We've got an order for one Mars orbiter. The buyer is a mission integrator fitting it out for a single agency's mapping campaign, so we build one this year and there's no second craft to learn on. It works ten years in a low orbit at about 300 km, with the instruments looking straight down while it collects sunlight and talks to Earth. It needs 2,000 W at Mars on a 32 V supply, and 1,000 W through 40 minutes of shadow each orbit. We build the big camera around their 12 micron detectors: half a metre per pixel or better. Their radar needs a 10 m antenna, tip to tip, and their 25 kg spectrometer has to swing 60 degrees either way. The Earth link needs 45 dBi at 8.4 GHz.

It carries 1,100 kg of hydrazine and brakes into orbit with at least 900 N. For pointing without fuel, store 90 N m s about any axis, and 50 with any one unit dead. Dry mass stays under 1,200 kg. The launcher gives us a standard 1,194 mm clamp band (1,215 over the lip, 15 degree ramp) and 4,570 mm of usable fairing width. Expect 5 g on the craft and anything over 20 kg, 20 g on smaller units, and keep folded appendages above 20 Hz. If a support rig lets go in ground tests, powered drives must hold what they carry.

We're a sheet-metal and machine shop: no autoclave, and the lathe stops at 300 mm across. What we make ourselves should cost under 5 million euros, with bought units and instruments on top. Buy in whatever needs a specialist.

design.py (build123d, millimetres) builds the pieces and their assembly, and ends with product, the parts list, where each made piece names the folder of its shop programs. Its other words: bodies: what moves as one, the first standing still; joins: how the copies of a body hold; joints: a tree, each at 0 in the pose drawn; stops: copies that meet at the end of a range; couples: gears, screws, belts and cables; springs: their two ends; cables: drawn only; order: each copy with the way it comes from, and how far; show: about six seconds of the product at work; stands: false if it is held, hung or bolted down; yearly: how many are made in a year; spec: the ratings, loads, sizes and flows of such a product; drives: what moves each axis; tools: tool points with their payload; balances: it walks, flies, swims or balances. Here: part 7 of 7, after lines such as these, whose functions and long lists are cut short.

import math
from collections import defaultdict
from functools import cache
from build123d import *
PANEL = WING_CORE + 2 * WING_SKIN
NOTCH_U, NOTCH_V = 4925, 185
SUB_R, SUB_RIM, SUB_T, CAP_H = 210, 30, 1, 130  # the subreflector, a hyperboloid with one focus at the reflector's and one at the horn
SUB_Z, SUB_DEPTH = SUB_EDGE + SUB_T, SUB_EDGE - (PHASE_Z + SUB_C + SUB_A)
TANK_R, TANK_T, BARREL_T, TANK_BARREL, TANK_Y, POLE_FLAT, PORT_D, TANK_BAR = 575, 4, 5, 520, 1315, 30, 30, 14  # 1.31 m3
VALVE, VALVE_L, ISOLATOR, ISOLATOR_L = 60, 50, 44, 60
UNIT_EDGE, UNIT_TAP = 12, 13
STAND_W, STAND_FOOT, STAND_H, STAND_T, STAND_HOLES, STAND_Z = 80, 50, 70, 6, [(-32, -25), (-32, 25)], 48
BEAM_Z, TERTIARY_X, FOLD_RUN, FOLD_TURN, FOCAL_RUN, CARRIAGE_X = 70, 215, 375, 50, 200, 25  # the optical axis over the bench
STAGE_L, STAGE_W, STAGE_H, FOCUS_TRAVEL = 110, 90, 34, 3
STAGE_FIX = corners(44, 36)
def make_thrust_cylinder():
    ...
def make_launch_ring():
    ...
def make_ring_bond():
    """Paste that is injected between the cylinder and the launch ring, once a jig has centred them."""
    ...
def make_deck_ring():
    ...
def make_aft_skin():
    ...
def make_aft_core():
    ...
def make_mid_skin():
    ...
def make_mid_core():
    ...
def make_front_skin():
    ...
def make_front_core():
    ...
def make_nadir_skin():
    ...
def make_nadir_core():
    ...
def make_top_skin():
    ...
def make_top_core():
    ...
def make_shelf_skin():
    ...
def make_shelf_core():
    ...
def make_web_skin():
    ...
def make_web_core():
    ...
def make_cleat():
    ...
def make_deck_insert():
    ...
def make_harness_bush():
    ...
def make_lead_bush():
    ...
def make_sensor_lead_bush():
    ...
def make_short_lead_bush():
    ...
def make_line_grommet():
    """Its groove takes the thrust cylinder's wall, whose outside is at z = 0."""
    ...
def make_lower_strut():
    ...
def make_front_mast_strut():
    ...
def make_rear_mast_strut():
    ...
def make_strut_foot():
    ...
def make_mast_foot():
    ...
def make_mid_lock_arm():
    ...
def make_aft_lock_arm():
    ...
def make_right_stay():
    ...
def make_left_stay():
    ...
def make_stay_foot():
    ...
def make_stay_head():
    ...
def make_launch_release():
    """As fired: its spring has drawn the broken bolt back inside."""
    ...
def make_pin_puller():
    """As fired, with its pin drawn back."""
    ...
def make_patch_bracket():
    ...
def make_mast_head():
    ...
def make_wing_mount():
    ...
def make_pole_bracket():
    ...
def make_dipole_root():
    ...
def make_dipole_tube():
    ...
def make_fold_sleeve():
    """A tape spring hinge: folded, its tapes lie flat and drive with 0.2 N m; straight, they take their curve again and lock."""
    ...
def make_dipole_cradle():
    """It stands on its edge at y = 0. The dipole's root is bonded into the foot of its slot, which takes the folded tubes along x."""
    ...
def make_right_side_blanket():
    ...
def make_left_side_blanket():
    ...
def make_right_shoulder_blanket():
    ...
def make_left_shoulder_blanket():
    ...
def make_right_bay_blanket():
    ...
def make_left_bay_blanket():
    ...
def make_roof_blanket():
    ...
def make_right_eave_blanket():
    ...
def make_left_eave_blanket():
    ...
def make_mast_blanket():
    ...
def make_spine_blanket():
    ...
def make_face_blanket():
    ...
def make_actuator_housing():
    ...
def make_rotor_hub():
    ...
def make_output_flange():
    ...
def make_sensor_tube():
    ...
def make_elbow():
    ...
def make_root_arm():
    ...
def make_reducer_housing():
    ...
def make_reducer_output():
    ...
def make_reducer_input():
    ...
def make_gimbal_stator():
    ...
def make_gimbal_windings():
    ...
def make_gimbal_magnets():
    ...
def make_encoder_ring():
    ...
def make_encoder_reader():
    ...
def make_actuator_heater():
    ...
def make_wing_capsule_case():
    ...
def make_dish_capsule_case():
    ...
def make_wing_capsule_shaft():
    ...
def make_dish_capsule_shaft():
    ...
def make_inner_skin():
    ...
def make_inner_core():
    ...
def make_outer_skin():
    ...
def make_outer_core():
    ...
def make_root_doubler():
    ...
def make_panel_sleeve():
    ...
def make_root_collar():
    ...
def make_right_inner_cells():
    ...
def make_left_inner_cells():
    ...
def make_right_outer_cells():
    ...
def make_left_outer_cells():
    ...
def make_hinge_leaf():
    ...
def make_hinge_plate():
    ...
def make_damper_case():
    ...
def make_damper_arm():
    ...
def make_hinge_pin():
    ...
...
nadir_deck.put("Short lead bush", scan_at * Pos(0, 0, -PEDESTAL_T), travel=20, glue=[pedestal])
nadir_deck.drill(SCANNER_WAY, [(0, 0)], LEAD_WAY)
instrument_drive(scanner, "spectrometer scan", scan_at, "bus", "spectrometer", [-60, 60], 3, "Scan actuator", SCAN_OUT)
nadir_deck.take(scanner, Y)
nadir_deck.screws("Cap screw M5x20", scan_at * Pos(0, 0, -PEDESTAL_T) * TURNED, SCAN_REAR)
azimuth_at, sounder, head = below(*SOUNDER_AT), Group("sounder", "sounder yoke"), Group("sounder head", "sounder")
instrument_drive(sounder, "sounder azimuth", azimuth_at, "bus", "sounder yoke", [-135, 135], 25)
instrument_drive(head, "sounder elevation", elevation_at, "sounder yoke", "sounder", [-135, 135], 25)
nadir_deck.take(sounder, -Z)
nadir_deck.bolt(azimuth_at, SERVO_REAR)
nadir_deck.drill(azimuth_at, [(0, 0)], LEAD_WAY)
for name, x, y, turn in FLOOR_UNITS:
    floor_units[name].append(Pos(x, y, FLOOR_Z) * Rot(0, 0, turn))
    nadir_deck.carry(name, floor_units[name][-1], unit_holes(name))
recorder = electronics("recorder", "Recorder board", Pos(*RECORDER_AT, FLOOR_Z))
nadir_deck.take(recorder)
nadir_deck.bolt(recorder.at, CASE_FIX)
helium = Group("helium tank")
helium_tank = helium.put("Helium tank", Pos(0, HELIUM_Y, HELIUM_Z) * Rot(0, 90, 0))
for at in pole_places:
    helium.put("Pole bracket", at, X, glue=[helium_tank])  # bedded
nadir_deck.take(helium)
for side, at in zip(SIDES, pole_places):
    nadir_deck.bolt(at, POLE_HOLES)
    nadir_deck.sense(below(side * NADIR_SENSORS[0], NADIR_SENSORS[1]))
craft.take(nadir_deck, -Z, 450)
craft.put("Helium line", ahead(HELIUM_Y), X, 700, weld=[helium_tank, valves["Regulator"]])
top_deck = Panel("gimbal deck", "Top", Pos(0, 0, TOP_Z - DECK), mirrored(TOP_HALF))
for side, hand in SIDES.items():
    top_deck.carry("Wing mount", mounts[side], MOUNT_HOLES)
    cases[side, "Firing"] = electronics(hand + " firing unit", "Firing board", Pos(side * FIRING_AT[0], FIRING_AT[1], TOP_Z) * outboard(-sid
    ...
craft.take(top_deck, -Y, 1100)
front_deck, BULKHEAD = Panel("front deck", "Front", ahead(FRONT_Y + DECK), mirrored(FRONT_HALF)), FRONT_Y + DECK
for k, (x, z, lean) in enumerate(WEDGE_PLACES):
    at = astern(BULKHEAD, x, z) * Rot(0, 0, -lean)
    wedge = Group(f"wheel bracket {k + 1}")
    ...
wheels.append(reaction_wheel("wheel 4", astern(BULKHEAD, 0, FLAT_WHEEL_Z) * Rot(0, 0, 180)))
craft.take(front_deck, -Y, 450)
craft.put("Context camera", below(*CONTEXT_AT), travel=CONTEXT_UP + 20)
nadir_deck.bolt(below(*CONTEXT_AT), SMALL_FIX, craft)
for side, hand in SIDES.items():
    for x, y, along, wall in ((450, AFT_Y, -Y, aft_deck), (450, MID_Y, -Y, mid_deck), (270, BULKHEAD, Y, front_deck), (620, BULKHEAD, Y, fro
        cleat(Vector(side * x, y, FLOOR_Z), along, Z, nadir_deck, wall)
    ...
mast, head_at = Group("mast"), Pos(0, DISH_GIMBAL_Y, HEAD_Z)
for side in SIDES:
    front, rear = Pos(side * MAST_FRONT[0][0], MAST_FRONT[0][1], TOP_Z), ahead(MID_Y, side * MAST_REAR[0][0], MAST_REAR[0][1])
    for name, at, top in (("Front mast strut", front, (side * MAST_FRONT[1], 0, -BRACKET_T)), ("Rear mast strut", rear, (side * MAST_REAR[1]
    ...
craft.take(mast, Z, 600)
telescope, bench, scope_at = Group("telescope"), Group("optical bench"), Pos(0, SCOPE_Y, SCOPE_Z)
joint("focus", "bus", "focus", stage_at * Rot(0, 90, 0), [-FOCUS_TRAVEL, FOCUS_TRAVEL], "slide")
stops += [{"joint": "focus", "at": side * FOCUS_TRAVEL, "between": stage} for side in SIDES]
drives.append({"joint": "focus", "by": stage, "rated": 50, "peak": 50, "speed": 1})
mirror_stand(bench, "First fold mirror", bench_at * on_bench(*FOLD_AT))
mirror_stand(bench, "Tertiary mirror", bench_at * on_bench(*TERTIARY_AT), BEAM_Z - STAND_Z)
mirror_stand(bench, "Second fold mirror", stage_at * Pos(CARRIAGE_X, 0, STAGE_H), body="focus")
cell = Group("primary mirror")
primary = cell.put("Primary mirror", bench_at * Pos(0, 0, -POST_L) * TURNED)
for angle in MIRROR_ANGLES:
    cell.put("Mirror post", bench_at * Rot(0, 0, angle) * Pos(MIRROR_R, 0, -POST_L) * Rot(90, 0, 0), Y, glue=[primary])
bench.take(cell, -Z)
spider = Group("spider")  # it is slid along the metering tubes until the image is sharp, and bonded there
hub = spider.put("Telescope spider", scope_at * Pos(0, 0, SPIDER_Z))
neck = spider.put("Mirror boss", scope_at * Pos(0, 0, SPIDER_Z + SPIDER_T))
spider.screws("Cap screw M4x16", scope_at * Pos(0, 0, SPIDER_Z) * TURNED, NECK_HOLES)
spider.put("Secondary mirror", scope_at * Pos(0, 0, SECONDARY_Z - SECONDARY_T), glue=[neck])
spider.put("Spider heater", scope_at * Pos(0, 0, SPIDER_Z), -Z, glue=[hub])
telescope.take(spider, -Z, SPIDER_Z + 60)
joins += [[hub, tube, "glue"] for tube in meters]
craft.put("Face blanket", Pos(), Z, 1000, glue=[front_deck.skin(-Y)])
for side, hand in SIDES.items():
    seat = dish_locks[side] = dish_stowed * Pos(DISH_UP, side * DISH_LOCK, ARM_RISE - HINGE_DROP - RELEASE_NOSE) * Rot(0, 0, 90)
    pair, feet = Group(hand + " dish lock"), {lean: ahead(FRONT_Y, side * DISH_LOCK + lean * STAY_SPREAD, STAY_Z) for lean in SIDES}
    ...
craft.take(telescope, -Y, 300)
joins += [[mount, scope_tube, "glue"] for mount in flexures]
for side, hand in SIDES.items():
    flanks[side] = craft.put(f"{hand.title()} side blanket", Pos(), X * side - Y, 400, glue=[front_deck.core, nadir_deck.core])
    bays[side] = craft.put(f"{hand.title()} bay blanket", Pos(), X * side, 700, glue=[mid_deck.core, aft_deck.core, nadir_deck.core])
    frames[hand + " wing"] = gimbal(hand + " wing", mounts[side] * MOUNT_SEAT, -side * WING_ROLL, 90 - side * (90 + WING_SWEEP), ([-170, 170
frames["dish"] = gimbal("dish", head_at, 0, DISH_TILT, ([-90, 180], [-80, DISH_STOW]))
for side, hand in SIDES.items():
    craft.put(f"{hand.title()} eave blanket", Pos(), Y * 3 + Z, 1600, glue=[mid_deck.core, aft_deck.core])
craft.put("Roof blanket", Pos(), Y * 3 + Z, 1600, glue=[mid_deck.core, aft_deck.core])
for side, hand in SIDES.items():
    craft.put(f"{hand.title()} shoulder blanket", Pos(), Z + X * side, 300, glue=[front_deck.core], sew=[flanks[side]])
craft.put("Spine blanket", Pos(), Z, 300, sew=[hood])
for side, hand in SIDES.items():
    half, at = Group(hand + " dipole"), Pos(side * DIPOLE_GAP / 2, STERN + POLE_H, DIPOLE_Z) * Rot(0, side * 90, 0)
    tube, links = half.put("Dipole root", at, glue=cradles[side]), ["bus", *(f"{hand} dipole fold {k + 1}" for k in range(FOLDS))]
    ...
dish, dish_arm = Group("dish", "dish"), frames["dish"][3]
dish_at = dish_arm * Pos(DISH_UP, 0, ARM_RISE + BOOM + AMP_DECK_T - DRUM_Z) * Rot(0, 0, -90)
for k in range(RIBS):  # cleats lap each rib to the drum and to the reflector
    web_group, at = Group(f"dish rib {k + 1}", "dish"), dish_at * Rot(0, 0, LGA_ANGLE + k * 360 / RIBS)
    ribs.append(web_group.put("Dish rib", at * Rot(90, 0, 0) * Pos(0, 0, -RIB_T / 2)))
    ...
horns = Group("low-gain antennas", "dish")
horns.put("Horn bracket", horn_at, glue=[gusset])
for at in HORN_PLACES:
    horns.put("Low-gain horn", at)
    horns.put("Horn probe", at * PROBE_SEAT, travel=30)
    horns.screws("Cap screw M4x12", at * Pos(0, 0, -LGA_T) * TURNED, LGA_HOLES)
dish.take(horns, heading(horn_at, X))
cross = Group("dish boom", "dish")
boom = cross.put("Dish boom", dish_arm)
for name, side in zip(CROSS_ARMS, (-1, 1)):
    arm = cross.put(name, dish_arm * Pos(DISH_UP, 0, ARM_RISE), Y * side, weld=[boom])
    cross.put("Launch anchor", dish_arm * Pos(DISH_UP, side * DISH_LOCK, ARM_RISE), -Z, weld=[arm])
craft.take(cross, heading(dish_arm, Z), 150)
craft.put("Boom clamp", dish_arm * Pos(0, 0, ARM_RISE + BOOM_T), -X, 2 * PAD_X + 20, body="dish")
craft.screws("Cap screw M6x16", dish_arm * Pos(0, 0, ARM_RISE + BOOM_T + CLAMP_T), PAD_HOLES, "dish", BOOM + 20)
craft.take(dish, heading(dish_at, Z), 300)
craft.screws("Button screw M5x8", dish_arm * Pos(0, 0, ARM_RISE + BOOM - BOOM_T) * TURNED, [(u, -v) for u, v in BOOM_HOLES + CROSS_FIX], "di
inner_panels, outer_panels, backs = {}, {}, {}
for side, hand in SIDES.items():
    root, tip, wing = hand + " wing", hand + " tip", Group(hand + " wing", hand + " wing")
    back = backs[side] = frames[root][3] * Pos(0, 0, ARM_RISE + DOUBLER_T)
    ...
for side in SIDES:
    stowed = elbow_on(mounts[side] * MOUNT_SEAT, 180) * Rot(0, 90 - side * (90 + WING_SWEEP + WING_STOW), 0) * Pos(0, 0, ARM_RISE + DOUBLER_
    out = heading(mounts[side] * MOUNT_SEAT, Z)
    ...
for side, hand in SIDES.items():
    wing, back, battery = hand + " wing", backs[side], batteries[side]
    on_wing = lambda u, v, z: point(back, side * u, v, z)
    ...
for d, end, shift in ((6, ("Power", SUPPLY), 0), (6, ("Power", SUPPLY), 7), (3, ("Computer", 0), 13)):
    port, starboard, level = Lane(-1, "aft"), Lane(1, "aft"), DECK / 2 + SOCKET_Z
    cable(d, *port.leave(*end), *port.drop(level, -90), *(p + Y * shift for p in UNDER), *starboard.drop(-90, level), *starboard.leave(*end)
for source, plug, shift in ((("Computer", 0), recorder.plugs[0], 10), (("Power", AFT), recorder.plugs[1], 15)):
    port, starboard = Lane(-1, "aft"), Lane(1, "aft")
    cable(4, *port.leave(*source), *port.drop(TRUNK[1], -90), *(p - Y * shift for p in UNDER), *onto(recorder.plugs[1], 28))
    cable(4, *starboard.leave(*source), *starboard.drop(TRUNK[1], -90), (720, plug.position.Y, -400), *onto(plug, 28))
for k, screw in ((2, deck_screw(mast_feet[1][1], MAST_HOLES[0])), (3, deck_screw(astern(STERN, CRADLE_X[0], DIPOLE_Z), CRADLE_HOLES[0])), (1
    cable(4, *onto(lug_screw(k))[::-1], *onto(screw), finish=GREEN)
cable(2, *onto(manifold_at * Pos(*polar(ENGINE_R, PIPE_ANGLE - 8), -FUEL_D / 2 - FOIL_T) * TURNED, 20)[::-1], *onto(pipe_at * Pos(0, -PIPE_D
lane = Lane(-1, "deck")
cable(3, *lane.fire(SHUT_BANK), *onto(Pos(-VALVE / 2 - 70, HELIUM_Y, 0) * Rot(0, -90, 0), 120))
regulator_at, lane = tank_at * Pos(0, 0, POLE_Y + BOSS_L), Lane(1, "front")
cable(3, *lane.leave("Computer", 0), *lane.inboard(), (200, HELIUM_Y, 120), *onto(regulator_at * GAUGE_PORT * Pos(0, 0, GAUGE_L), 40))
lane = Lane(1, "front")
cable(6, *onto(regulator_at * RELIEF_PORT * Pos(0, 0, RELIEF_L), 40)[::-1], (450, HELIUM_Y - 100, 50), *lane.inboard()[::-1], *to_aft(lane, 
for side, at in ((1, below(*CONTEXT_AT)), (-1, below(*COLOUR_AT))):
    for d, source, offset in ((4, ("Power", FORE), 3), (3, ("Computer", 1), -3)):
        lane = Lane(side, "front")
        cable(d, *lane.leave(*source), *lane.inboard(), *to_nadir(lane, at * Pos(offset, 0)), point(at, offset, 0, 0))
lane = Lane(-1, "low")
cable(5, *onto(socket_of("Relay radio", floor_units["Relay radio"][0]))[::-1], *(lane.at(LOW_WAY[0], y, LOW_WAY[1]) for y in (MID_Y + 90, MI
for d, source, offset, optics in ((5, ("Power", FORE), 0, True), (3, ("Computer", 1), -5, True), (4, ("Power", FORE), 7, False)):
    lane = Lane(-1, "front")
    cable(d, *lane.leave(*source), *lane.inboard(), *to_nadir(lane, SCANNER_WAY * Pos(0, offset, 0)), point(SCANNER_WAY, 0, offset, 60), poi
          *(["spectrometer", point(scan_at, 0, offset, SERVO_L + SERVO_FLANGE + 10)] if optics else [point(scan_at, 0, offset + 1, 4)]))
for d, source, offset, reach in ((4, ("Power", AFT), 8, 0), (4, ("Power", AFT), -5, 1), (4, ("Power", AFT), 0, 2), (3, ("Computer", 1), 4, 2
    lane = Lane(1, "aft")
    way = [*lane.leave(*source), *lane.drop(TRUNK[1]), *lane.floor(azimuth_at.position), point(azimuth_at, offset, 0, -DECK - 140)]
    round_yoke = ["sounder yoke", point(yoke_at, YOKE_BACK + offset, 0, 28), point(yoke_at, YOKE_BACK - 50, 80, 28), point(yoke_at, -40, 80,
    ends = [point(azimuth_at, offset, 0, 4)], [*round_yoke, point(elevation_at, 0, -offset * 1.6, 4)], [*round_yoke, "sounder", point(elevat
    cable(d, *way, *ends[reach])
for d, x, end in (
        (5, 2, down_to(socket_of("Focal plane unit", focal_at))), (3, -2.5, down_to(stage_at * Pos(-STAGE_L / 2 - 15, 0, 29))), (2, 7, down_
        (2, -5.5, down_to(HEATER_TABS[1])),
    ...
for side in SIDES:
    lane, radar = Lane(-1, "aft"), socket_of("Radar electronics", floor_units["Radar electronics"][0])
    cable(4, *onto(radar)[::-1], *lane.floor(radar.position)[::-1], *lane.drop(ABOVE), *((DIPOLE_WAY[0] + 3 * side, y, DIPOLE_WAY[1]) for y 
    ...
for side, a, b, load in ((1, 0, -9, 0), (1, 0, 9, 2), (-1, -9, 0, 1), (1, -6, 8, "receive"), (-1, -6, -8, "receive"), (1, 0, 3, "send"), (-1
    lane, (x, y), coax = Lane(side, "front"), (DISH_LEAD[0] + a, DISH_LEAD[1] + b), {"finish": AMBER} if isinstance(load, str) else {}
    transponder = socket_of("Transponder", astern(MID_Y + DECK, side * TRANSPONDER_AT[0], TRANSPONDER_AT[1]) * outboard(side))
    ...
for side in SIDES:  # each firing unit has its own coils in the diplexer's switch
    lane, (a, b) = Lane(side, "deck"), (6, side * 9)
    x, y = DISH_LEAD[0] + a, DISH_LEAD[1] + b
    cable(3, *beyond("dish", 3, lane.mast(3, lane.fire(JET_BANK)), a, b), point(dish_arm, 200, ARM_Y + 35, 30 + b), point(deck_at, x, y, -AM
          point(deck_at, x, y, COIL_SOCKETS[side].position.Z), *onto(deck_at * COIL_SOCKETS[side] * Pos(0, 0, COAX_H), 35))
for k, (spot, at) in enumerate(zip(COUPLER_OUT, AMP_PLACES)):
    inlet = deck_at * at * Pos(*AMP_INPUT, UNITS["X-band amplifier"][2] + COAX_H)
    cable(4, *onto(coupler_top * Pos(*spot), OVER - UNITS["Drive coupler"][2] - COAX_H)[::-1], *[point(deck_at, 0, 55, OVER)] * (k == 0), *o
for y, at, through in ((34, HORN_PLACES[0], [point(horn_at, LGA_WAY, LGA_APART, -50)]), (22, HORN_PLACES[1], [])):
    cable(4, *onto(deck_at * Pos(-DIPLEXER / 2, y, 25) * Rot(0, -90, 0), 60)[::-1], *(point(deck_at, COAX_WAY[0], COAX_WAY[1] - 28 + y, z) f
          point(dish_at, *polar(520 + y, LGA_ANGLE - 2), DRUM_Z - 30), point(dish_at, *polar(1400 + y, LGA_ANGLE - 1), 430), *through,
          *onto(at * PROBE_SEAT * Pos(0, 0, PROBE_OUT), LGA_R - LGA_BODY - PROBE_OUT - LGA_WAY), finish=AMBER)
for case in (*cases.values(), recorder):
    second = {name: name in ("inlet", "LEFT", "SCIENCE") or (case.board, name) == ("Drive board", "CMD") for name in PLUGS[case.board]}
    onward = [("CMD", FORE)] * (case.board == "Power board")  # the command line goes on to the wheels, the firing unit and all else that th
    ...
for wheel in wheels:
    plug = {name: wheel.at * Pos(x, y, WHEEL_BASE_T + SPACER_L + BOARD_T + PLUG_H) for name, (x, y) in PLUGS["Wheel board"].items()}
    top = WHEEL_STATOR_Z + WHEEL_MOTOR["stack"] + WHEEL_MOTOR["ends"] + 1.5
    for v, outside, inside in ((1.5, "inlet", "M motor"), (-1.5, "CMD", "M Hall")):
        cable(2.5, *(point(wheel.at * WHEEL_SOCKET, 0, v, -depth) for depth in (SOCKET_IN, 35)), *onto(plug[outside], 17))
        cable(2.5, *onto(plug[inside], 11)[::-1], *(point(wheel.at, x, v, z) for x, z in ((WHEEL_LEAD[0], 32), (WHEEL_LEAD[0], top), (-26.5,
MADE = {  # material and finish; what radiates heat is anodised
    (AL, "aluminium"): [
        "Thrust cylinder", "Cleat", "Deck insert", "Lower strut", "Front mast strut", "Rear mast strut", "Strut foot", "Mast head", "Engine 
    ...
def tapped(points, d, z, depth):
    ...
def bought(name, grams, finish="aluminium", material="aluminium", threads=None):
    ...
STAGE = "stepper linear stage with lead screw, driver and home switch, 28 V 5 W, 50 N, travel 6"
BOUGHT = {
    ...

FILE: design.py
    "Focus stage": bought(STAGE, 500, "black paint", threads=tapped(STAGE_FIX, 5, 0, UNIT_TAP)),
    "Focus carriage": bought(STAGE, 250, "black paint", threads=tapped([(x + CARRIAGE_X, y) for x, y in STAND_HOLES], 5, STAGE_H, -8)),
    **{name: bought(f"glass-ceramic mirror, {what}", grams, "chrome", "glass") for name, what, grams in (
        ("Primary mirror", "lightened, concave ellipsoid, 500", 10000), ("Secondary mirror", "convex hyperboloid, 96", 220), ("Tertiary mirror", "off-axis ellipsoid, 50 x 110", 230),
        ("First fold mirror", "flat, on a wedge", 120), ("Second fold mirror", "flat, 50 x 110", 170))},
    "Nut": {"bought": "ISO4032 M5"},
    **{name: {"bought": f"{standard} M{d}x{length}"} for name, (standard, d, length) in SCREWS.items()}}

if __name__ == "__main__":
    assembly = Compound(children=[
        *[at * make_thrust_cylinder() for at in places["Thrust cylinder"]],  # Thrust cylinder
        *[at * make_tank_barrel() for at in places["Tank barrel"]],  # Tank barrel
        *[at * make_tank_lug() for at in places["Tank lug"]],  # Tank lug
        *[at * make_tank_dome() for at in places["Tank dome"]],  # Tank dome
        *[at * make_tank_boss() for at in places["Tank boss"]],  # Tank boss
        *[at * make_regulator() for at in places["Regulator"]],  # Regulator
        *[at * make_tank_vane() for at in places["Tank vane"]],  # Tank vane
        *[at * make_latch_valve() for at in places["Latch valve"]],  # Latch valve
        *[at * make_tank_heater() for at in places["Tank heater"]],  # Tank heater
        *[at * make_lug_shim() for at in places["Lug shim"]],  # Lug shim
        *[at * make_aft_core() for at in places["Aft core"]],  # Aft core
        *[at * make_aft_skin() for at in places["Aft skin"]],  # Aft skin
        *[at * make_navigation_camera() for at in places["Navigation camera"]],  # Navigation camera
        *[at * make_deck_insert() for at in places["Deck insert"]],  # Deck insert
        *[at * make_lead_bush() for at in places["Lead bush"]],  # Lead bush
        *[at * make_inertial_unit() for at in places["Inertial unit"]],  # Inertial unit
        *[at * make_star_tracker() for at in places["Star tracker"]],  # Star tracker
        *[at * make_pole_bracket() for at in places["Pole bracket"]],  # Pole bracket
        *[at * make_thruster_bracket() for at in places["Thruster bracket"]],  # Thruster bracket
        *[at * make_attitude_thruster() for at in places["Attitude thruster"]],  # Attitude thruster
        *[at * make_sun_sensor() for at in places["Sun sensor"]],  # Sun sensor
        *[at * make_sensor_lead_bush() for at in places["Sensor lead bush"]],  # Sensor lead bush
        *[at * make_launch_ring() for at in places["Launch ring"]],  # Launch ring
        *[at * make_shelf_core() for at in places["Shelf core"]],  # Shelf core
        *[at * make_shelf_skin() for at in places["Shelf skin"]],  # Shelf skin
        *[at * make_harness_bush() for at in places["Harness bush"]],  # Harness bush
        *[at * make_electronics_case() for at in places["Electronics case"]],  # Electronics case
        *[at * make_drive_board() for at in places["Drive board"]],  # Drive board
        *[at * make_socket() for at in places["Socket"]],  # Socket
        *[at * make_plug() for at in places["Plug"]],  # Plug
        *[at * make_case_lid() for at in places["Case lid"]],  # Case lid
        *[at * make_computer_board() for at in places["Computer board"]],  # Computer board
        *[at * make_power_board() for at in places["Power board"]],  # Power board
        *[at * make_battery_plate() for at in places["Battery plate"]],  # Battery plate
        *[at * make_battery_cell() for at in places["Battery cell"]],  # Battery cell
        *[at * make_battery_fuse() for at in places["Battery fuse"]],  # Battery fuse
        *[at * make_web_core() for at in places["Web core"]],  # Web core
        *[at * make_web_skin() for at in places["Web skin"]],  # Web skin
        *[at * make_mid_core() for at in places["Mid core"]],  # Mid core
        *[at * make_mid_skin() for at in places["Mid skin"]],  # Mid skin
        *[at * make_transponder() for at in places["Transponder"]],  # Transponder
        *[at * make_deck_ring() for at in places["Deck ring"]],  # Deck ring
        *[at * make_cleat() for at in places["Cleat"]],  # Cleat
        *[at * make_engine_plate() for at in places["Engine plate"]],  # Engine plate
        *[at * make_main_thruster() for at in places["Main thruster"]],  # Main thruster
        *[at * make_trim_thruster() for at in places["Trim thruster"]],  # Trim thruster
        *[at * make_service_valve() for at in places["Service valve"]],  # Service valve
        *[at * make_fuel_manifold() for at in places["Fuel manifold"]],  # Fuel manifold
        *[at * make_upper_fuel_manifold() for at in places["Upper fuel manifold"]],  # Upper fuel manifold
        *[at * make_fuel_pipe() for at in places["Fuel pipe"]],  # Fuel pipe
        *[at * make_nadir_core() for at in places["Nadir core"]],  # Nadir core
        *[at * make_nadir_skin() for at in places["Nadir skin"]],  # Nadir skin
        *[at * make_relay_antenna_base() for at in places["Relay antenna base"]],  # Relay antenna base
        *[at * make_relay_antenna() for at in places["Relay antenna"]],  # Relay antenna
        *[at * make_colour_camera() for at in places["Colour camera"]],  # Colour camera
        *[at * make_scan_pedestal() for at in places["Scan pedestal"]],  # Scan pedestal
        *[at * make_short_lead_bush() for at in places["Short lead bush"]],  # Short lead bush
        *[at * make_line_grommet() for at in places["Line grommet"]],  # Line grommet
        *[at * make_spectrometer() for at in places["Spectrometer"]],  # Spectrometer
        *[at * make_instrument_actuator_case() for at in places["Instrument actuator case"]],  # Instrument actuator case
        *[at * make_instrument_actuator_output() for at in places["Instrument actuator output"]],  # Instrument actuator output
        *[at * make_scan_actuator_case() for at in places["Scan actuator case"]],  # Scan actuator case
        *[at * make_scan_actuator_output() for at in places["Scan actuator output"]],  # Scan actuator output
        *[at * make_sounder_yoke() for at in places["Sounder yoke"]],  # Sounder yoke
        *[at * make_climate_sounder() for at in places["Climate sounder"]],  # Climate sounder
        *[at * make_telescope_electronics() for at in places["Telescope electronics"]],  # Telescope electronics
        *[at * make_relay_radio() for at in places["Relay radio"]],  # Relay radio
        *[at * make_radar_electronics() for at in places["Radar electronics"]],  # Radar electronics
        *[at * make_array_regulator() for at in places["Array regulator"]],  # Array regulator
        *[at * make_recorder_board() for at in places["Recorder board"]],  # Recorder board
        *[at * make_helium_tank() for at in places["Helium tank"]],  # Helium tank
        *[at * make_helium_line() for at in places["Helium line"]],  # Helium line
        *[at * make_top_core() for at in places["Top core"]],  # Top core
        *[at * make_top_skin() for at in places["Top skin"]],  # Top skin
        *[at * make_wing_mount() for at in places["Wing mount"]],  # Wing mount
        *[at * make_front_core() for at in places["Front core"]],  # Front core
        *[at * make_front_skin() for at in places["Front skin"]],  # Front skin
        *[at * make_side_flexure() for at in places["Side flexure"]],  # Side flexure
        *[at * make_lower_flexure() for at in places["Lower flexure"]],  # Lower flexure
        *[at * make_wheel_bracket() for at in places["Wheel bracket"]],  # Wheel bracket
        *[at * make_wheel_base() for at in places["Wheel base"]],  # Wheel base
        *[at * make_board_spacer() for at in places["Board spacer"]],  # Board spacer
        *[at * make_wheel_board() for at in places["Wheel board"]],  # Wheel board
        *[at * make_wheel_housing() for at in places["Wheel housing"]],  # Wheel housing
        *[at * make_wheel_stator() for at in places["Wheel stator"]],  # Wheel stator
        *[at * make_wheel_windings() for at in places["Wheel windings"]],  # Wheel windings
        *[at * make_wheel_shaft() for at in places["Wheel shaft"]],  # Wheel shaft
        *[at * make_wheel_magnets() for at in places["Wheel magnets"]],  # Wheel magnets
        *[at * make_wheel_rotor() for at in places["Wheel rotor"]],  # Wheel rotor
        *[at * make_bearing_inner_ring() for at in places["Bearing inner ring"]],  # Bearing inner ring
        *[at * make_bearing_outer_ring() for at in places["Bearing outer ring"]],  # Bearing outer ring
        *[at * make_preload_washer() for at in places["Preload washer"]],  # Preload washer
        *[at * make_wheel_cover() for at in places["Wheel cover"]],  # Wheel cover
        *[at * make_nut() for at in places["Nut"]],  # Nut
        *[at * make_context_camera() for at in places["Context camera"]],  # Context camera
        *[at * make_lower_strut() for at in places["Lower strut"]],  # Lower strut
        *[at * make_strut_foot() for at in places["Strut foot"]],  # Strut foot
        *[at * make_mast_head() for at in places["Mast head"]],  # Mast head
        *[at * make_front_mast_strut() for at in places["Front mast strut"]],  # Front mast strut
        *[at * make_rear_mast_strut() for at in places["Rear mast strut"]],  # Rear mast strut
        *[at * make_telescope_tube() for at in places["Telescope tube"]],  # Telescope tube
        *[at * make_telescope_hoop() for at in places["Telescope hoop"]],  # Telescope hoop
        *[at * make_baffle_ring() for at in places["Baffle ring"]],  # Baffle ring
        *[at * make_telescope_spider() for at in places["Telescope spider"]],  # Telescope spider
        *[at * make_secondary_mirror() for at in places["Secondary mirror"]],  # Secondary mirror
        *[at * make_telescope_bench() for at in places["Telescope bench"]],  # Telescope bench
        *[at * make_cover_post() for at in places["Cover post"]],  # Cover post
        *[at * make_focus_stage() for at in places["Focus stage"]],  # Focus stage
        *[at * make_focus_carriage() for at in places["Focus carriage"]],  # Focus carriage
        *[at * make_focal_plane_unit() for at in places["Focal plane unit"]],  # Focal plane unit
        *[at * make_mirror_stand() for at in places["Mirror stand"]],  # Mirror stand
        *[at * make_first_fold_mirror() for at in places["First fold mirror"]],  # First fold mirror
        *[at * make_tertiary_mirror() for at in places["Tertiary mirror"]],  # Tertiary mirror
        *[at * make_second_fold_mirror() for at in places["Second fold mirror"]],  # Second fold mirror
        *[at * make_primary_mirror() for at in places["Primary mirror"]],  # Primary mirror
        *[at * make_mirror_post() for at in places["Mirror post"]],  # Mirror post
        *[at * make_telescope_shade() for at in places["Telescope shade"]],  # Telescope shade
        *[at * make_telescope_cover() for at in places["Telescope cover"]],  # Telescope cover
        *[at * make_face_blanket() for at in places["Face blanket"]],  # Face blanket
        *[at * make_right_side_blanket() for at in places["Right side blanket"]],  # Right side blanket
        *[at * make_right_bay_blanket() for at in places["Right bay blanket"]],  # Right bay blanket
        *[at * make_actuator_housing() for at in places["Actuator housing"]],  # Actuator housing
        *[at * make_gimbal_stator() for at in places["Gimbal stator"]],  # Gimbal stator
        *[at * make_gimbal_windings() for at in places["Gimbal windings"]],  # Gimbal windings
        *[at * make_reducer_housing() for at in places["Reducer housing"]],  # Reducer housing
        *[at * make_reducer_output() for at in places["Reducer output"]],  # Reducer output
        *[at * make_reducer_input() for at in places["Reducer input"]],  # Reducer input
        *[at * make_rotor_hub() for at in places["Rotor hub"]],  # Rotor hub
        *[at * make_gimbal_magnets() for at in places["Gimbal magnets"]],  # Gimbal magnets
        *[at * make_sensor_tube() for at in places["Sensor tube"]],  # Sensor tube
        *[at * make_output_flange() for at in places["Output flange"]],  # Output flange
        *[at * make_encoder_ring() for at in places["Encoder ring"]],  # Encoder ring
        *[at * make_encoder_reader() for at in places["Encoder reader"]],  # Encoder reader
        *[at * make_actuator_heater() for at in places["Actuator heater"]],  # Actuator heater
        *[at * make_wing_capsule_case() for at in places["Wing capsule case"]],  # Wing capsule case
        *[at * make_wing_capsule_shaft() for at in places["Wing capsule shaft"]],  # Wing capsule shaft
        *[at * make_dish_capsule_case() for at in places["Dish capsule case"]],  # Dish capsule case
        *[at * make_dish_capsule_shaft() for at in places["Dish capsule shaft"]],  # Dish capsule shaft
        *[at * make_angled_plug() for at in places["Angled plug"]],  # Angled plug
        *[at * make_angled_coaxial_plug() for at in places["Angled coaxial plug"]],  # Angled coaxial plug
        *[at * make_elbow() for at in places["Elbow"]],  # Elbow
        *[at * make_root_arm() for at in places["Root arm"]],  # Root arm
        *[at * make_left_side_blanket() for at in places["Left side blanket"]],  # Left side blanket
        *[at * make_left_bay_blanket() for at in places["Left bay blanket"]],  # Left bay blanket
        *[at * make_right_eave_blanket() for at in places["Right eave blanket"]],  # Right eave blanket
        *[at * make_left_eave_blanket() for at in places["Left eave blanket"]],  # Left eave blanket
        *[at * make_roof_blanket() for at in places["Roof blanket"]],  # Roof blanket
        *[at * make_right_shoulder_blanket() for at in places["Right shoulder blanket"]],  # Right shoulder blanket
        *[at * make_left_shoulder_blanket() for at in places["Left shoulder blanket"]],  # Left shoulder blanket
        *[at * make_mast_blanket() for at in places["Mast blanket"]],  # Mast blanket
        *[at * make_spine_blanket() for at in places["Spine blanket"]],  # Spine blanket
        *[at * make_dipole_tube() for at in places["Dipole tube"]],  # Dipole tube
        *[at * make_amplifier_deck() for at in places["Amplifier deck"]],  # Amplifier deck
        *[at * make_diplexer() for at in places["Diplexer"]],  # Diplexer
        *[at * make_waveguide() for at in places["Waveguide"]],  # Waveguide
        *[at * make_ka_band_amplifier() for at in places["Ka-band amplifier"]],  # Ka-band amplifier
        *[at * make_x_band_amplifier() for at in places["X-band amplifier"]],  # X-band amplifier
        *[at * make_subreflector_rod() for at in places["Subreflector rod"]],  # Subreflector rod
        *[at * make_feed_tube() for at in places["Feed tube"]],  # Feed tube
        *[at * make_dish_drum() for at in places["Dish drum"]],  # Dish drum
        *[at * make_dish_rib() for at in places["Dish rib"]],  # Dish rib
        *[at * make_reflector() for at in places["Reflector"]],  # Reflector
        *[at * make_feed_horn() for at in places["Feed horn"]],  # Feed horn
        *[at * make_subreflector() for at in places["Subreflector"]],  # Subreflector
        *[at * make_nose_cap() for at in places["Nose cap"]],  # Nose cap
        *[at * make_horn_gusset() for at in places["Horn gusset"]],  # Horn gusset
        *[at * make_horn_bracket() for at in places["Horn bracket"]],  # Horn bracket
        *[at * make_low_gain_horn() for at in places["Low-gain horn"]],  # Low-gain horn
        *[at * make_upper_sunshield() for at in places["Upper sunshield"]],  # Upper sunshield
        *[at * make_lower_sunshield() for at in places["Lower sunshield"]],  # Lower sunshield
        *[at * make_dish_boom() for at in places["Dish boom"]],  # Dish boom
        *[at * make_boom_clamp() for at in places["Boom clamp"]],  # Boom clamp
        *[at * make_inner_core() for at in places["Inner core"]],  # Inner core
        *[at * make_inner_skin() for at in places["Inner skin"]],  # Inner skin
        *[at * make_outer_core() for at in places["Outer core"]],  # Outer core
        *[at * make_outer_skin() for at in places["Outer skin"]],  # Outer skin
        *[at * make_root_doubler() for at in places["Root doubler"]],  # Root doubler
        *[at * make_root_collar() for at in places["Root collar"]],  # Root collar
        *[at * make_panel_sleeve() for at in places["Panel sleeve"]],  # Panel sleeve
        *[at * make_right_inner_cells() for at in places["Right inner cells"]],  # Right inner cells
        *[at * make_hold_down() for at in places["Hold-down"]],  # Hold-down
        *[at * make_hinge_leaf() for at in places["Hinge leaf"]],  # Hinge leaf
        *[at * make_hinge_plate() for at in places["Hinge plate"]],  # Hinge plate
        *[at * make_right_outer_cells() for at in places["Right outer cells"]],  # Right outer cells
        *[at * make_spring_arbor() for at in places["Spring arbor"]],  # Spring arbor
        *[at * make_hinge_spring() for at in places["Hinge spring"]],  # Hinge spring
        *[at * make_hinge_pin() for at in places["Hinge pin"]],  # Hinge pin
        *[at * make_thrust_washer() for at in places["Thrust washer"]],  # Thrust washer
        *[at * make_pin_clip() for at in places["Pin clip"]],  # Pin clip
        *[at * make_damper_case() for at in places["Damper case"]],  # Damper case
        *[at * make_damper_arm() for at in places["Damper arm"]],  # Damper arm
        *[at * make_latch_body() for at in places["Latch body"]],  # Latch body
        *[at * make_latch_plunger() for at in places["Latch plunger"]],  # Latch plunger
        *[at * make_latch_nut() for at in places["Latch nut"]],  # Latch nut
        *[at * make_left_inner_cells() for at in places["Left inner cells"]],  # Left inner cells
        *[at * make_left_outer_cells() for at in places["Left outer cells"]],  # Left outer cells
        *[at * make_relief_valve() for at in places["Relief valve"]],  # Relief valve
        *[at * make_pressure_sensor() for at in places["Pressure sensor"]],  # Pressure sensor
        *[at * make_lug_plate() for at in places["Lug plate"]],  # Lug plate
        *[at * make_tracker_bracket() for at in places["Tracker bracket"]],  # Tracker bracket
        *[at * make_arming_plate() for at in places["Arming plate"]],  # Arming plate
        *[at * make_arming_plug() for at in places["Arming plug"]],  # Arming plug
        *[at * make_thruster_blanket() for at in places["Thruster blanket"]],  # Thruster blanket
        *[at * make_ring_bond() for at in places["Ring bond"]],  # Ring bond
        *[at * make_power_case() for at in places["Power case"]],  # Power case
        *[at * make_manifold_heater() for at in places["Manifold heater"]],  # Manifold heater
        *[at * make_pipe_heater() for at in places["Pipe heater"]],  # Pipe heater
        *[at * make_aft_blanket() for at in places["Aft blanket"]],  # Aft blanket
        *[at * make_patch_bracket() for at in places["Patch bracket"]],  # Patch bracket
        *[at * make_lead_socket() for at in places["Lead socket"]],  # Lead socket
        *[at * make_lead_plug() for at in places["Lead plug"]],  # Lead plug
        *[at * make_balance_screw() for at in places["Balance screw"]],  # Balance screw
        *[at * make_bearing_stop() for at in places["Bearing stop"]],  # Bearing stop
        *[at * make_mast_foot() for at in places["Mast foot"]],  # Mast foot
        *[at * make_metering_tube() for at in places["Metering tube"]],  # Metering tube
        *[at * make_bench_heater() for at in places["Bench heater"]],  # Bench heater
        *[at * make_heat_pipe() for at in places["Heat pipe"]],  # Heat pipe

        *[at * make_ka_waveguide() for at in places["Ka waveguide"]],  # Ka waveguide
        *[at * make_drive_coupler() for at in places["Drive coupler"]],  # Drive coupler
        *[at * make_ka_feed_tube() for at in places["Ka feed tube"]],  # Ka feed tube
        *[at * make_feed_spacer() for at in places["Feed spacer"]],  # Feed spacer
        *[at * make_horn_probe() for at in places["Horn probe"]],  # Horn probe
        *[at * make_launch_anchor() for at in places["Launch anchor"]],  # Launch anchor
        *[at * make_launch_release() for at in places["Launch release"]],  # Launch release
        *[at * make_mid_lock_arm() for at in places["Mid lock arm"]],  # Mid lock arm
        *[at * make_aft_lock_arm() for at in places["Aft lock arm"]],  # Aft lock arm
        *[at * make_lock_post() for at in places["Lock post"]],  # Lock post
        *[at * make_post_collar() for at in places["Post collar"]],  # Post collar
        *[at * make_release_seat() for at in places["Release seat"]],  # Release seat
        *[at * make_right_stay() for at in places["Right stay"]],  # Right stay
        *[at * make_left_stay() for at in places["Left stay"]],  # Left stay
        *[at * make_stay_foot() for at in places["Stay foot"]],  # Stay foot
        *[at * make_stay_head() for at in places["Stay head"]],  # Stay head
        *[at * make_long_cross_arm() for at in places["Long cross arm"]],  # Long cross arm
        *[at * make_short_cross_arm() for at in places["Short cross arm"]],  # Short cross arm
        *[at * make_drum_ring() for at in places["Drum ring"]],  # Drum ring
        *[at * make_rib_cleat() for at in places["Rib cleat"]],  # Rib cleat
        *[at * make_cable_guard() for at in places["Cable guard"]],  # Cable guard
        *[at * make_dipole_cradle() for at in places["Dipole cradle"]],  # Dipole cradle
        *[at * make_dipole_root() for at in places["Dipole root"]],  # Dipole root
        *[at * make_fold_sleeve() for at in places["Fold sleeve"]],  # Fold sleeve
        *[at * make_pin_puller() for at in places["Pin puller"]],  # Pin puller
        *[at * make_firing_board() for at in places["Firing board"]],  # Firing board
        *[at * make_separation_switch() for at in places["Separation switch"]],  # Separation switch
        *[at * make_switch_plunger() for at in places["Switch plunger"]],  # Switch plunger
        *[at * make_isolation_valve() for at in places["Isolation valve"]],  # Isolation valve
        *[at * make_outlet_boss() for at in places["Outlet boss"]],  # Outlet boss
        *[at * make_fill_line() for at in places["Fill line"]],  # Fill line
        *[at * make_barrel_vane() for at in places["Barrel vane"]],  # Barrel vane
        *[at * make_sponge_panel() for at in places["Sponge panel"]],  # Sponge panel
        *[at * make_tank_trap() for at in places["Tank trap"]],  # Tank trap
        *[at * make_trap_screen() for at in places["Trap screen"]],  # Trap screen
        *[at * make_lug_dowel() for at in places["Lug dowel"]],  # Lug dowel
        *[at * make_mirror_boss() for at in places["Mirror boss"]],  # Mirror boss
        *[at * make_pupil_stop() for at in places["Pupil stop"]],  # Pupil stop
        *[at * make_spider_heater() for at in places["Spider heater"]],  # Spider heater
        *[at * make_screw(*SCREWS["Cap screw M3x6"]) for at in places["Cap screw M3x6"]],  # Cap screw M3x6
        *[at * make_screw(*SCREWS["Cap screw M3x12"]) for at in places["Cap screw M3x12"]],  # Cap screw M3x12
        *[at * make_screw(*SCREWS["Cap screw M3x14"]) for at in places["Cap screw M3x14"]],  # Cap screw M3x14
        *[at * make_screw(*SCREWS["Cap screw M4x8"]) for at in places["Cap screw M4x8"]],  # Cap screw M4x8
        *[at * make_screw(*SCREWS["Cap screw M4x10"]) for at in places["Cap screw M4x10"]],  # Cap screw M4x10
        *[at * make_screw(*SCREWS["Cap screw M4x12"]) for at in places["Cap screw M4x12"]],  # Cap screw M4x12
        *[at * make_screw(*SCREWS["Cap screw M4x16"]) for at in places["Cap screw M4x16"]],  # Cap screw M4x16
        *[at * make_screw(*SCREWS["Cap screw M5x12"]) for at in places["Cap screw M5x12"]],  # Cap screw M5x12
        *[at * make_screw(*SCREWS["Cap screw M5x16"]) for at in places["Cap screw M5x16"]],  # Cap screw M5x16
        *[at * make_screw(*SCREWS["Cap screw M5x20"]) for at in places["Cap screw M5x20"]],  # Cap screw M5x20
        *[at * make_screw(*SCREWS["Cap screw M6x16"]) for at in places["Cap screw M6x16"]],  # Cap screw M6x16
        *[at * make_screw(*SCREWS["Cap screw M6x20"]) for at in places["Cap screw M6x20"]],  # Cap screw M6x20
        *[at * make_screw(*SCREWS["Cap screw M8x25"]) for at in places["Cap screw M8x25"]],  # Cap screw M8x25
        *[at * make_screw(*SCREWS["Cap screw M8x30"]) for at in places["Cap screw M8x30"]],  # Cap screw M8x30
        *[at * make_screw(*SCREWS["Cap screw M8x35"]) for at in places["Cap screw M8x35"]],  # Cap screw M8x35
        *[at * make_screw(*SCREWS["Button screw M4x6"]) for at in places["Button screw M4x6"]],  # Button screw M4x6
        *[at * make_screw(*SCREWS["Button screw M5x8"]) for at in places["Button screw M5x8"]],  # Button screw M5x8
        *[at * make_screw(*SCREWS["Button screw M5x10"]) for at in places["Button screw M5x10"]],  # Button screw M5x10
        *[at * make_screw(*SCREWS["Button screw M5x35"]) for at in places["Button screw M5x35"]],  # Button screw M5x35
        *[at * make_screw(*SCREWS["Button screw M5x40"]) for at in places["Button screw M5x40"]],  # Button screw M5x40
        *[at * make_screw(*SCREWS["Button screw M5x55"]) for at in places["Button screw M5x55"]],  # Button screw M5x55
        *[at * make_screw(*SCREWS["Button screw M6x60"]) for at in places["Button screw M6x60"]],  # Button screw M6x60
        *[at * make_screw(*SCREWS["Countersunk screw M4x12"]) for at in places["Countersunk screw M4x12"]],  # Countersunk screw M4x12
        *[at * make_screw(*SCREWS["Countersunk screw M4x16"]) for at in places["Countersunk screw M4x16"]],  # Countersunk screw M4x16
    ])

product = {
    "name": "Mars orbiter spacecraft",
    "yearly": 1,
    "pieces": {
        **{name: {"folder": name.lower().replace(" ", "_").replace("-", "_"), "material": material, "finish": finish} for (material, finish), names in MADE.items() for name in names},
        **BOUGHT},
    "bodies": dict(bodies),
    "joins": joins,
    # For launch, in a 5 m fairing, the dipole and the wings are folded, the wings are turned over and swung aft, and the dish is turned about and laid over the nose.
    # In flight the bus's locks let go first; the gimbals swing the wings out, and only then are the panels' ties cut. The dish and the dipole follow.
    "joints": joints,
    "stops": stops,
    "couples": couples,
    "springs": springs,
    "drives": drives,  # on the ground, wings and dish move only while off-loaders carry their weight
    "tools": [
        {"on": "Nose cap-1", "at": world(point(dish_at, 0, 0, SUB_Z + CAP_H)), "payload_kg": 0},
        *({"on": outer_panels[side].core, "at": world(point(backs[side], side * NOTCH_U, 0, PANEL / 2)), "payload_kg": 0} for side in SIDES)],
    # Rails
    #   Solar circuits, 48 V, 13 A from an inner panel and 16 A from an outer one in Mars's weakest sunlight, and 23 A at most: each panel to the array regulator of its side, by a cable of 6 and the 25 A circuits of the wing's two twist capsules.
    #   Battery bus, 32 V, 40 A: from each regulator to its battery (50 Ah, behind a 50 A fuse) and on to its power unit, by single cores of 6; the two
    #     power units are tied. The right battery's minus is the one earth point, and straps bond both battery plates and the decks to the thrust cylinder.
    #   5 V, 0.5 A on each power, firing, drive and wheel board, and 3.3 V, 0.5 A on each computer and the recorder: a converter on the board.
    # Drivers and inputs
    #   Gimbal motors, 5 A at peak: one bridge each on a drive board, behind a 20 A fuse of the power board; the right one has the right wing and the dish's
    #     inner axis, the left one the left wing and the dish's outer axis. A cable of 5 carries phases and Hall lines, one of 3 the encoder and the heater
    #     (0.8 A). There are no brakes: the launch locks hold wings and dish until they are freed, and in free fall the reducers' friction is enough.
    #     Every lead of a gimbal, a wing or the dish ends in a plug on the patch bracket of its side. No cable crosses a gimbal's axis: each ends on either
    #     side of that axis's twist capsule, and the four coaxial lines on either side of its rotary joint. A 25 A circuit takes up to five poles of a plug.
    #   Wheel motors, 4.5 A: the bridge on the board in each wheel; a cable of 5 from a 7 A output of the power unit, with the command line.
    #   Scan, sounder and focus drives have their own drivers and position sensors: cables of 3 to 5 from the power units and the telescope electronics.
    #   Coils, to 1 A: the firing board of each side, from a switched 10 A output of its power board, has four banks of eight drivers. A: six engine valves. B: four
    #     attitude valves and three coils of the diplexer's switch. C: the wing's four locks and four ties. D: a dish lock, two pin pullers, both coils of the latch
    #     valve (left) or isolation valve (right), and the helium valve (left). Cables of 2 to 4. Four switches lie in series with each coil: that output, the
    #     separation switch, the bank's arming switch on the plus side, and its own driver on the minus side.
    #   Heaters of the fuel system, to 1.1 A: the sixteen heater drivers of each power board, by cables of 2 to 4. Ten serve one catalyst bed each; the others the
    #     engines' valves, each attitude pair's valves and lines, and the latch valve with manifold and pipe (left) or the isolation valve with the fill line (right).
    #   Sun sensors: the eight inputs of each computer, by cables of 3. Star trackers, inertial units, radios, amplifiers, instruments, recorder and
    #     tank heaters: fused outputs. The telescope electronics feed the heaters of bench and spider.
    #   One command line joins both computers to every power, firing, drive and wheel board, so either computer can fly the craft. Cameras, trackers and
    #     instruments each have a data cable of 3 to a computer's science link.
    # A craft has no stop button: the two red arming plugs on the outside of the aft deck lie between battery and bus; pulled, they cut every drive and valve.
    "cables": cables,
    "order": craft.steps,
    "balances": True,  # it flies
    "stands": False,  # it is in free fall
    "show": [
        {"move": {"right wing inner": 40, "left wing inner": -40, "dish inner": 45, "spectrometer scan": 60, "sounder azimuth": 135, "wheel 1": 720, "wheel 2": -720}, "seconds": 2},
        {"move": {"right wing outer": -35, "left wing outer": 35, "dish outer": 60, "sounder elevation": 90, "focus": 3, "wheel 3": 720, "wheel 4": -720}, "seconds": 2},
        {"move": {"right wing inner": -20, "left wing inner": 20, "right wing outer": 20, "left wing outer": -20, "dish inner": -50, "dish outer": 10, "spectrometer scan": -60}, "seconds": 2.5}],
    "spec": {
        "grams": 1031000, "volts": 32, "watts": 2000,  # dry, and what its wings must supply at Mars
        "loads": [{"in": barrel, "bar": TANK_BAR}],
        "flows": [
            {"of": "hydrazine", "bar": TANK_BAR, "in": world(Y * (TANK_Y + POLE_Y + 5)), "out": world(point(ENGINE_PLACES[0], 0, 0, 140)), "bore": 2.5},
            {"of": "helium", "bar": TANK_BAR, "in": world(Vector(VALVE / 2 - 5, HELIUM_Y, 0)), "out": world(Y * (TANK_Y - POLE_Y - 5)), "bore": 4}]},
}
